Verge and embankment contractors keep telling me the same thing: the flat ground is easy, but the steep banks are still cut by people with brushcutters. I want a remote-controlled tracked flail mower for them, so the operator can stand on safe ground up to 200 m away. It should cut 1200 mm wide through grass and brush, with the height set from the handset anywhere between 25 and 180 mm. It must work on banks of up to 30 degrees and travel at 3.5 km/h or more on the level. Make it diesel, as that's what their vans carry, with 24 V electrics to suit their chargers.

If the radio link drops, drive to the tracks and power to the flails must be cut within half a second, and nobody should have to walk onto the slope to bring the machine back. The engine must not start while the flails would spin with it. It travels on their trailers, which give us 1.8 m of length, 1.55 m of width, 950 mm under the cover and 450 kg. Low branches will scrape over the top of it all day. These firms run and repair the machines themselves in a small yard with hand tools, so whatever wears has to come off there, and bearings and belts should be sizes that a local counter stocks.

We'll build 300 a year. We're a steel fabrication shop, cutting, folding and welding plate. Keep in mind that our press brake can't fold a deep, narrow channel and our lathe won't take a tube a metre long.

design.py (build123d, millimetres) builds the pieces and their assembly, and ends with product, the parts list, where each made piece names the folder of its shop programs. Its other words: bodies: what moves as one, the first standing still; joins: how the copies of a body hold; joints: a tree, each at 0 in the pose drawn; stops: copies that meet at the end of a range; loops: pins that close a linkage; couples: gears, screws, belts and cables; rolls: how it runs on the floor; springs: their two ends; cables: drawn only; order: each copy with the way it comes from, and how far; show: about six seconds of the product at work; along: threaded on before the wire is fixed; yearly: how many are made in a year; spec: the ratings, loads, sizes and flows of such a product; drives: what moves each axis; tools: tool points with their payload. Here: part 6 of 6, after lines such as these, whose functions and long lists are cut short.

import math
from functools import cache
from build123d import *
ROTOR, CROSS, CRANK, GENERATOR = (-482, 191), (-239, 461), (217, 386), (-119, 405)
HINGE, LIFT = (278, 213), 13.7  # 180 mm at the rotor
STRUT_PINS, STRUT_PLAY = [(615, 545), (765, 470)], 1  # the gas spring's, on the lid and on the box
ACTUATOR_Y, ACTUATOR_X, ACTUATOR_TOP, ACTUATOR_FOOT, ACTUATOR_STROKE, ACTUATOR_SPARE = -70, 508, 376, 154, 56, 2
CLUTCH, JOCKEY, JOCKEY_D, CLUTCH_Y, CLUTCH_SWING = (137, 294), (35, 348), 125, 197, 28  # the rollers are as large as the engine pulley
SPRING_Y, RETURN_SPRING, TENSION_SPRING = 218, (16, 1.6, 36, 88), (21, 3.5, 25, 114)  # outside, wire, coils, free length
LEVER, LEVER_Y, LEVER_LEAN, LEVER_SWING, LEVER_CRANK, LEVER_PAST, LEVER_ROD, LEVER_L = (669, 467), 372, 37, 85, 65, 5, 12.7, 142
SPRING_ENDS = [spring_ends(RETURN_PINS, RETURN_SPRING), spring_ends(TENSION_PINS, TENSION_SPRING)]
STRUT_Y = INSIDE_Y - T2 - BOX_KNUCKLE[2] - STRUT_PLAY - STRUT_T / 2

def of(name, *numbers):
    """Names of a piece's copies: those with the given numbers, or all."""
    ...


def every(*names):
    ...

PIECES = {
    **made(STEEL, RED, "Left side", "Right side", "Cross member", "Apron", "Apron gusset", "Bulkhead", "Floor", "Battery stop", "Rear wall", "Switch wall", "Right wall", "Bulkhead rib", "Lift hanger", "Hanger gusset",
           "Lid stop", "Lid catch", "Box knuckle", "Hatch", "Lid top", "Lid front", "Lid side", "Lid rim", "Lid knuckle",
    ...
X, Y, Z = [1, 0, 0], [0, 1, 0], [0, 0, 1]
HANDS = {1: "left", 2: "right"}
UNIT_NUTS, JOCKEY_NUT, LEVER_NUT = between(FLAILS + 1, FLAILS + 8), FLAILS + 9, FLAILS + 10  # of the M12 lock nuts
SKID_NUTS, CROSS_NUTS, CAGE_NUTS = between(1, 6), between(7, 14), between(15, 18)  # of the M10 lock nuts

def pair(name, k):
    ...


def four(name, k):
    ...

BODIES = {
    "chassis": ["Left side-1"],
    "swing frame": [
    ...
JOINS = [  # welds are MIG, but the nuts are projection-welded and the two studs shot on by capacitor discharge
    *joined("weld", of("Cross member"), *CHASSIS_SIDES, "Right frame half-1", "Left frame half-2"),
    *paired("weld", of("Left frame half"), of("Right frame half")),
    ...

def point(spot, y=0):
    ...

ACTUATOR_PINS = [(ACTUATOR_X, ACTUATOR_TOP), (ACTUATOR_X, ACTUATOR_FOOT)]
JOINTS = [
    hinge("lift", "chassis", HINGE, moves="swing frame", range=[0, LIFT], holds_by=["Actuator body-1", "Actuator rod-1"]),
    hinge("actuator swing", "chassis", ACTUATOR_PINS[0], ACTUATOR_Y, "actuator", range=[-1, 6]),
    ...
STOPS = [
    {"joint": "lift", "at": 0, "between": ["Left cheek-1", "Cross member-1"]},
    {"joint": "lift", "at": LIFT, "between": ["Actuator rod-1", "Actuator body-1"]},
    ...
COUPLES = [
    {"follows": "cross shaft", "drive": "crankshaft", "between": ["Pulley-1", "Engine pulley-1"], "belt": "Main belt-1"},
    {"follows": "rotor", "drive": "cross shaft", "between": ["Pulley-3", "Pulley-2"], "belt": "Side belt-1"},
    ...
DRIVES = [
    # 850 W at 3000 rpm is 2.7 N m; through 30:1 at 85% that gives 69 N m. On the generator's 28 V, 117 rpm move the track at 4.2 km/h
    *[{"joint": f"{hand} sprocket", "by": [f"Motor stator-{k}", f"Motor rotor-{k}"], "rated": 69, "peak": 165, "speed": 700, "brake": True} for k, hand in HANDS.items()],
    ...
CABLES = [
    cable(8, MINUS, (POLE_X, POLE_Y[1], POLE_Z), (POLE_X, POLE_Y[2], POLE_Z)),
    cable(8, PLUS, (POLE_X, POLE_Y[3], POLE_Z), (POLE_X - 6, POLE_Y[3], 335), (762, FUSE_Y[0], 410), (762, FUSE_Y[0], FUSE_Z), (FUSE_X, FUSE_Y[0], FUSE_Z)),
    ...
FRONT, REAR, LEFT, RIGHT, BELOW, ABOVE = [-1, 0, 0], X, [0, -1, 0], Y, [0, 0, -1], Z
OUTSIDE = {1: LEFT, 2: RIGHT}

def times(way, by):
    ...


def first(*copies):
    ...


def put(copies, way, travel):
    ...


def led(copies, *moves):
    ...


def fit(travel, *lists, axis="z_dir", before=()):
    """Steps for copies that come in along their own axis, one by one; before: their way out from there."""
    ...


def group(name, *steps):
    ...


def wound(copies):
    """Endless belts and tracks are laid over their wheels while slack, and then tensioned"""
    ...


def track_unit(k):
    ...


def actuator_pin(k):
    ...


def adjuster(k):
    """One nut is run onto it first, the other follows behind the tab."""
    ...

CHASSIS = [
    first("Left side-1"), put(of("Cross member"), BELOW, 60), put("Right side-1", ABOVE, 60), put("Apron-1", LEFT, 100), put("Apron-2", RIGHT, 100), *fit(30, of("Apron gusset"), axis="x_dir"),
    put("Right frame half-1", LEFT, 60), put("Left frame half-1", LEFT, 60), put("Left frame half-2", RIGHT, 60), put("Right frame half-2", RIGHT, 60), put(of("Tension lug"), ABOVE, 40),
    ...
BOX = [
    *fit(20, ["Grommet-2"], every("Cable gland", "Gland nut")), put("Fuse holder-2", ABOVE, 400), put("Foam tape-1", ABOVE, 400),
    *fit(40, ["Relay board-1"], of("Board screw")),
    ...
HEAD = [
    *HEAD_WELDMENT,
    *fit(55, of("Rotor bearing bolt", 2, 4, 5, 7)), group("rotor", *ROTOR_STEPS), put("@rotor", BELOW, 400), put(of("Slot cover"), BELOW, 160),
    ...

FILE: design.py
ORDER = [
    *CHASSIS, *BOX, *track_unit(1), *track_unit(2), *fit(130, of("Axle bolt")), *fit(40, of("Axle nut")),
    group("actuator", first("Lift shoe-1"), put("Lift eye-1", BELOW, 30), *fit(20, ["Eye bush-1"]), put(["Actuator body-1", "Actuator rod-1"], BELOW, 40), *actuator_pin(1)),
    put("@actuator", FRONT, 120), *fit(30, of("Shoe bolt")),
    group("head", *HEAD), led("@head", times(FRONT, 60), times(ABOVE, 600)),
    group("hinge pin", first("Hinge pin-1"), put("Keeper-1", LEFT, 30)), put("@hinge pin", LEFT, 700), *fit(25, ["Bolt M8-3"]), *fit(25, ["Lock nut M8-3"], before=[times(REAR, 120), times(ABOVE, 600)]), *actuator_pin(2),
    put(of("Tension nut"), ABOVE, 60), *fit(300, of("Tension screw")),
    *fit(20, of("Key", 5, 6)), *fit(100, of("Sprocket hub")), *[led(f"Sprocket-{k}", times(OUTSIDE[k], 12), times(ABOVE, 11.8), times(OUTSIDE[k], 100)) for k in HANDS],
    *fit(60, of("Sprocket bolt"), of("Hub washer"), of("Hub nut")), wound(of("Track")),
    group("lever", first("Lever bracket-1"), put("Tab-2", LEFT, 40), group("lever arm", first("Lever plate-1"), put("Cable pin-4", RIGHT, 50), *fit(60, ["Lever rod-1"], ["Lever knob-1"])),
          put("Washer M12-1", LEFT, 30), put("@lever arm", LEFT, 60), put("Lever spring-1", LEFT, 30), *fit(45, ["Lever bolt-1"], of("Lock nut M12", LEVER_NUT), every("Lever switch", "Lever switch nut")), *adjuster(2)),
    put("@lever", ABOVE, 100), *fit(30, pair("Bolt M8", 1), pair("Lock nut M8", 1)),
    group("cage", first("Cage hoop-1"), put(of("Cage bar"), RIGHT, 40), put("Cage hoop-2", RIGHT, 40), put(of("Cage foot"), BELOW, 30)), put("@cage", ABOVE, 500),
    *fit(30, of("Washer M10"), of("Cage bolt"), of("Lock nut M10", *CAGE_NUTS)),
    group("lid", first("Lid top-1"), put("Lid front-1", BELOW, 30), put("Lid side-1", LEFT, 30), group("strut side", first("Lid side-2"), put("Box knuckle-3", LEFT, 30)), put("@strut side", RIGHT, 40), put("Lid rim-1", BELOW, 40),
          put(of("Lid knuckle"), REAR, 30), put(every("Weld stud", "Lid gasket"), BELOW, 80), *fit(30, ["Grommet-1", "Terminal block-1"], pair("Small nut", 1)), put(["Strut tube-1", "Strut rod-1"], LEFT, 40), *fit(30, ["Strut pin-1"])),
    put("@lid", ABOVE, 120), *fit(45, of("Lid pin")),
    led("Strut pin-2", times(LEFT, 30), times(FRONT, 10), times(LEFT, 165), times(REAR, 15), times(BELOW, 230), times(REAR, 80)),
    group("hatch", first("Hatch-1"), put("Hatch gasket-1", FRONT, 20), *fit(20, ["Vent-2"], four("Vent screw", 2), of("Small nut", 5, 6, 7, 8))), put("@hatch", REAR, 30), *fit(20, every("Hatch bolt", "Lid bolt")),
    put(["Antenna-1", "Antenna magnet-1"], ABOVE, 40), put(BODIES["transmitter"], ABOVE, 60),
]

product = {
    "name": "Radio-controlled tracked diesel flail mower, 1200 mm cut",
    "yearly": 300,
    "pieces": PIECES,
    "bodies": BODIES,
    "joins": JOINS,
    "joints": JOINTS,
    "stops": STOPS,
    "loops": [{"between": ["actuator rod", "swing frame"], "at": point(ACTUATOR_PINS[1], ACTUATOR_Y), "axis": Y}, {"between": ["strut tube", "lid"], "at": point(STRUT_PINS[0], STRUT_Y), "axis": Y}],
    "couples": COUPLES,
    "springs": [{"copy": f"{name} spring-1", "from": [body, point(ends[0], SPRING_Y)], "to": [other, point(ends[1], SPRING_Y)]}
                for name, body, other, ends in zip(("Clutch", "Tension"), ("swing frame", "clutch"), ("clutch", "rocker"), SPRING_ENDS)],
    "rolls": {"along": FRONT, "wheels": [["left idler", "Idler-1"]], "driven_by": "left idler"},
    "drives": DRIVES,
    "tools": [{"on": "Hood-1", "at": point(ROTOR), "payload_kg": 0}],  # it cuts, and carries nothing
    "cables": CABLES,
    "order": ORDER,
    "show": [
        {"move": {"lift": LIFT, "lever": -LEVER_SWING}, "seconds": 1.2},
        {"move": {"lever": 0, "crankshaft": 360}, "seconds": 1},
        {"move": {"lift": 2, "crankshaft": 1080}, "seconds": 1.2, "steady": True},
        {"move": {"crankshaft": 3240, "left sprocket": -360, "right sprocket": -360}, "seconds": 3, "steady": True},
    ],
    "spec": {
        "size": [1590, 1387, None],
        "grams": 356000,
        "volts": 24,
        "watts": 1700,  # the two travel motors; the diesel gives 8.8 kW
        "work": [{"drive": "lever", "by": "hand", "out": "clutch", "travel": CLUTCH_SWING}, {"drive": "actuator stroke", "by": "motor", "out": "lift", "travel": LIFT, "rated": 6000}],
        "loads": [{"joint": "rotor", "newton_metres": 25}, *[{"joint": f"{hand} sprocket", "newton_metres": 165} for hand in HANDS.values()], {"joint": "lever", "newtons": 150}],
    },
}
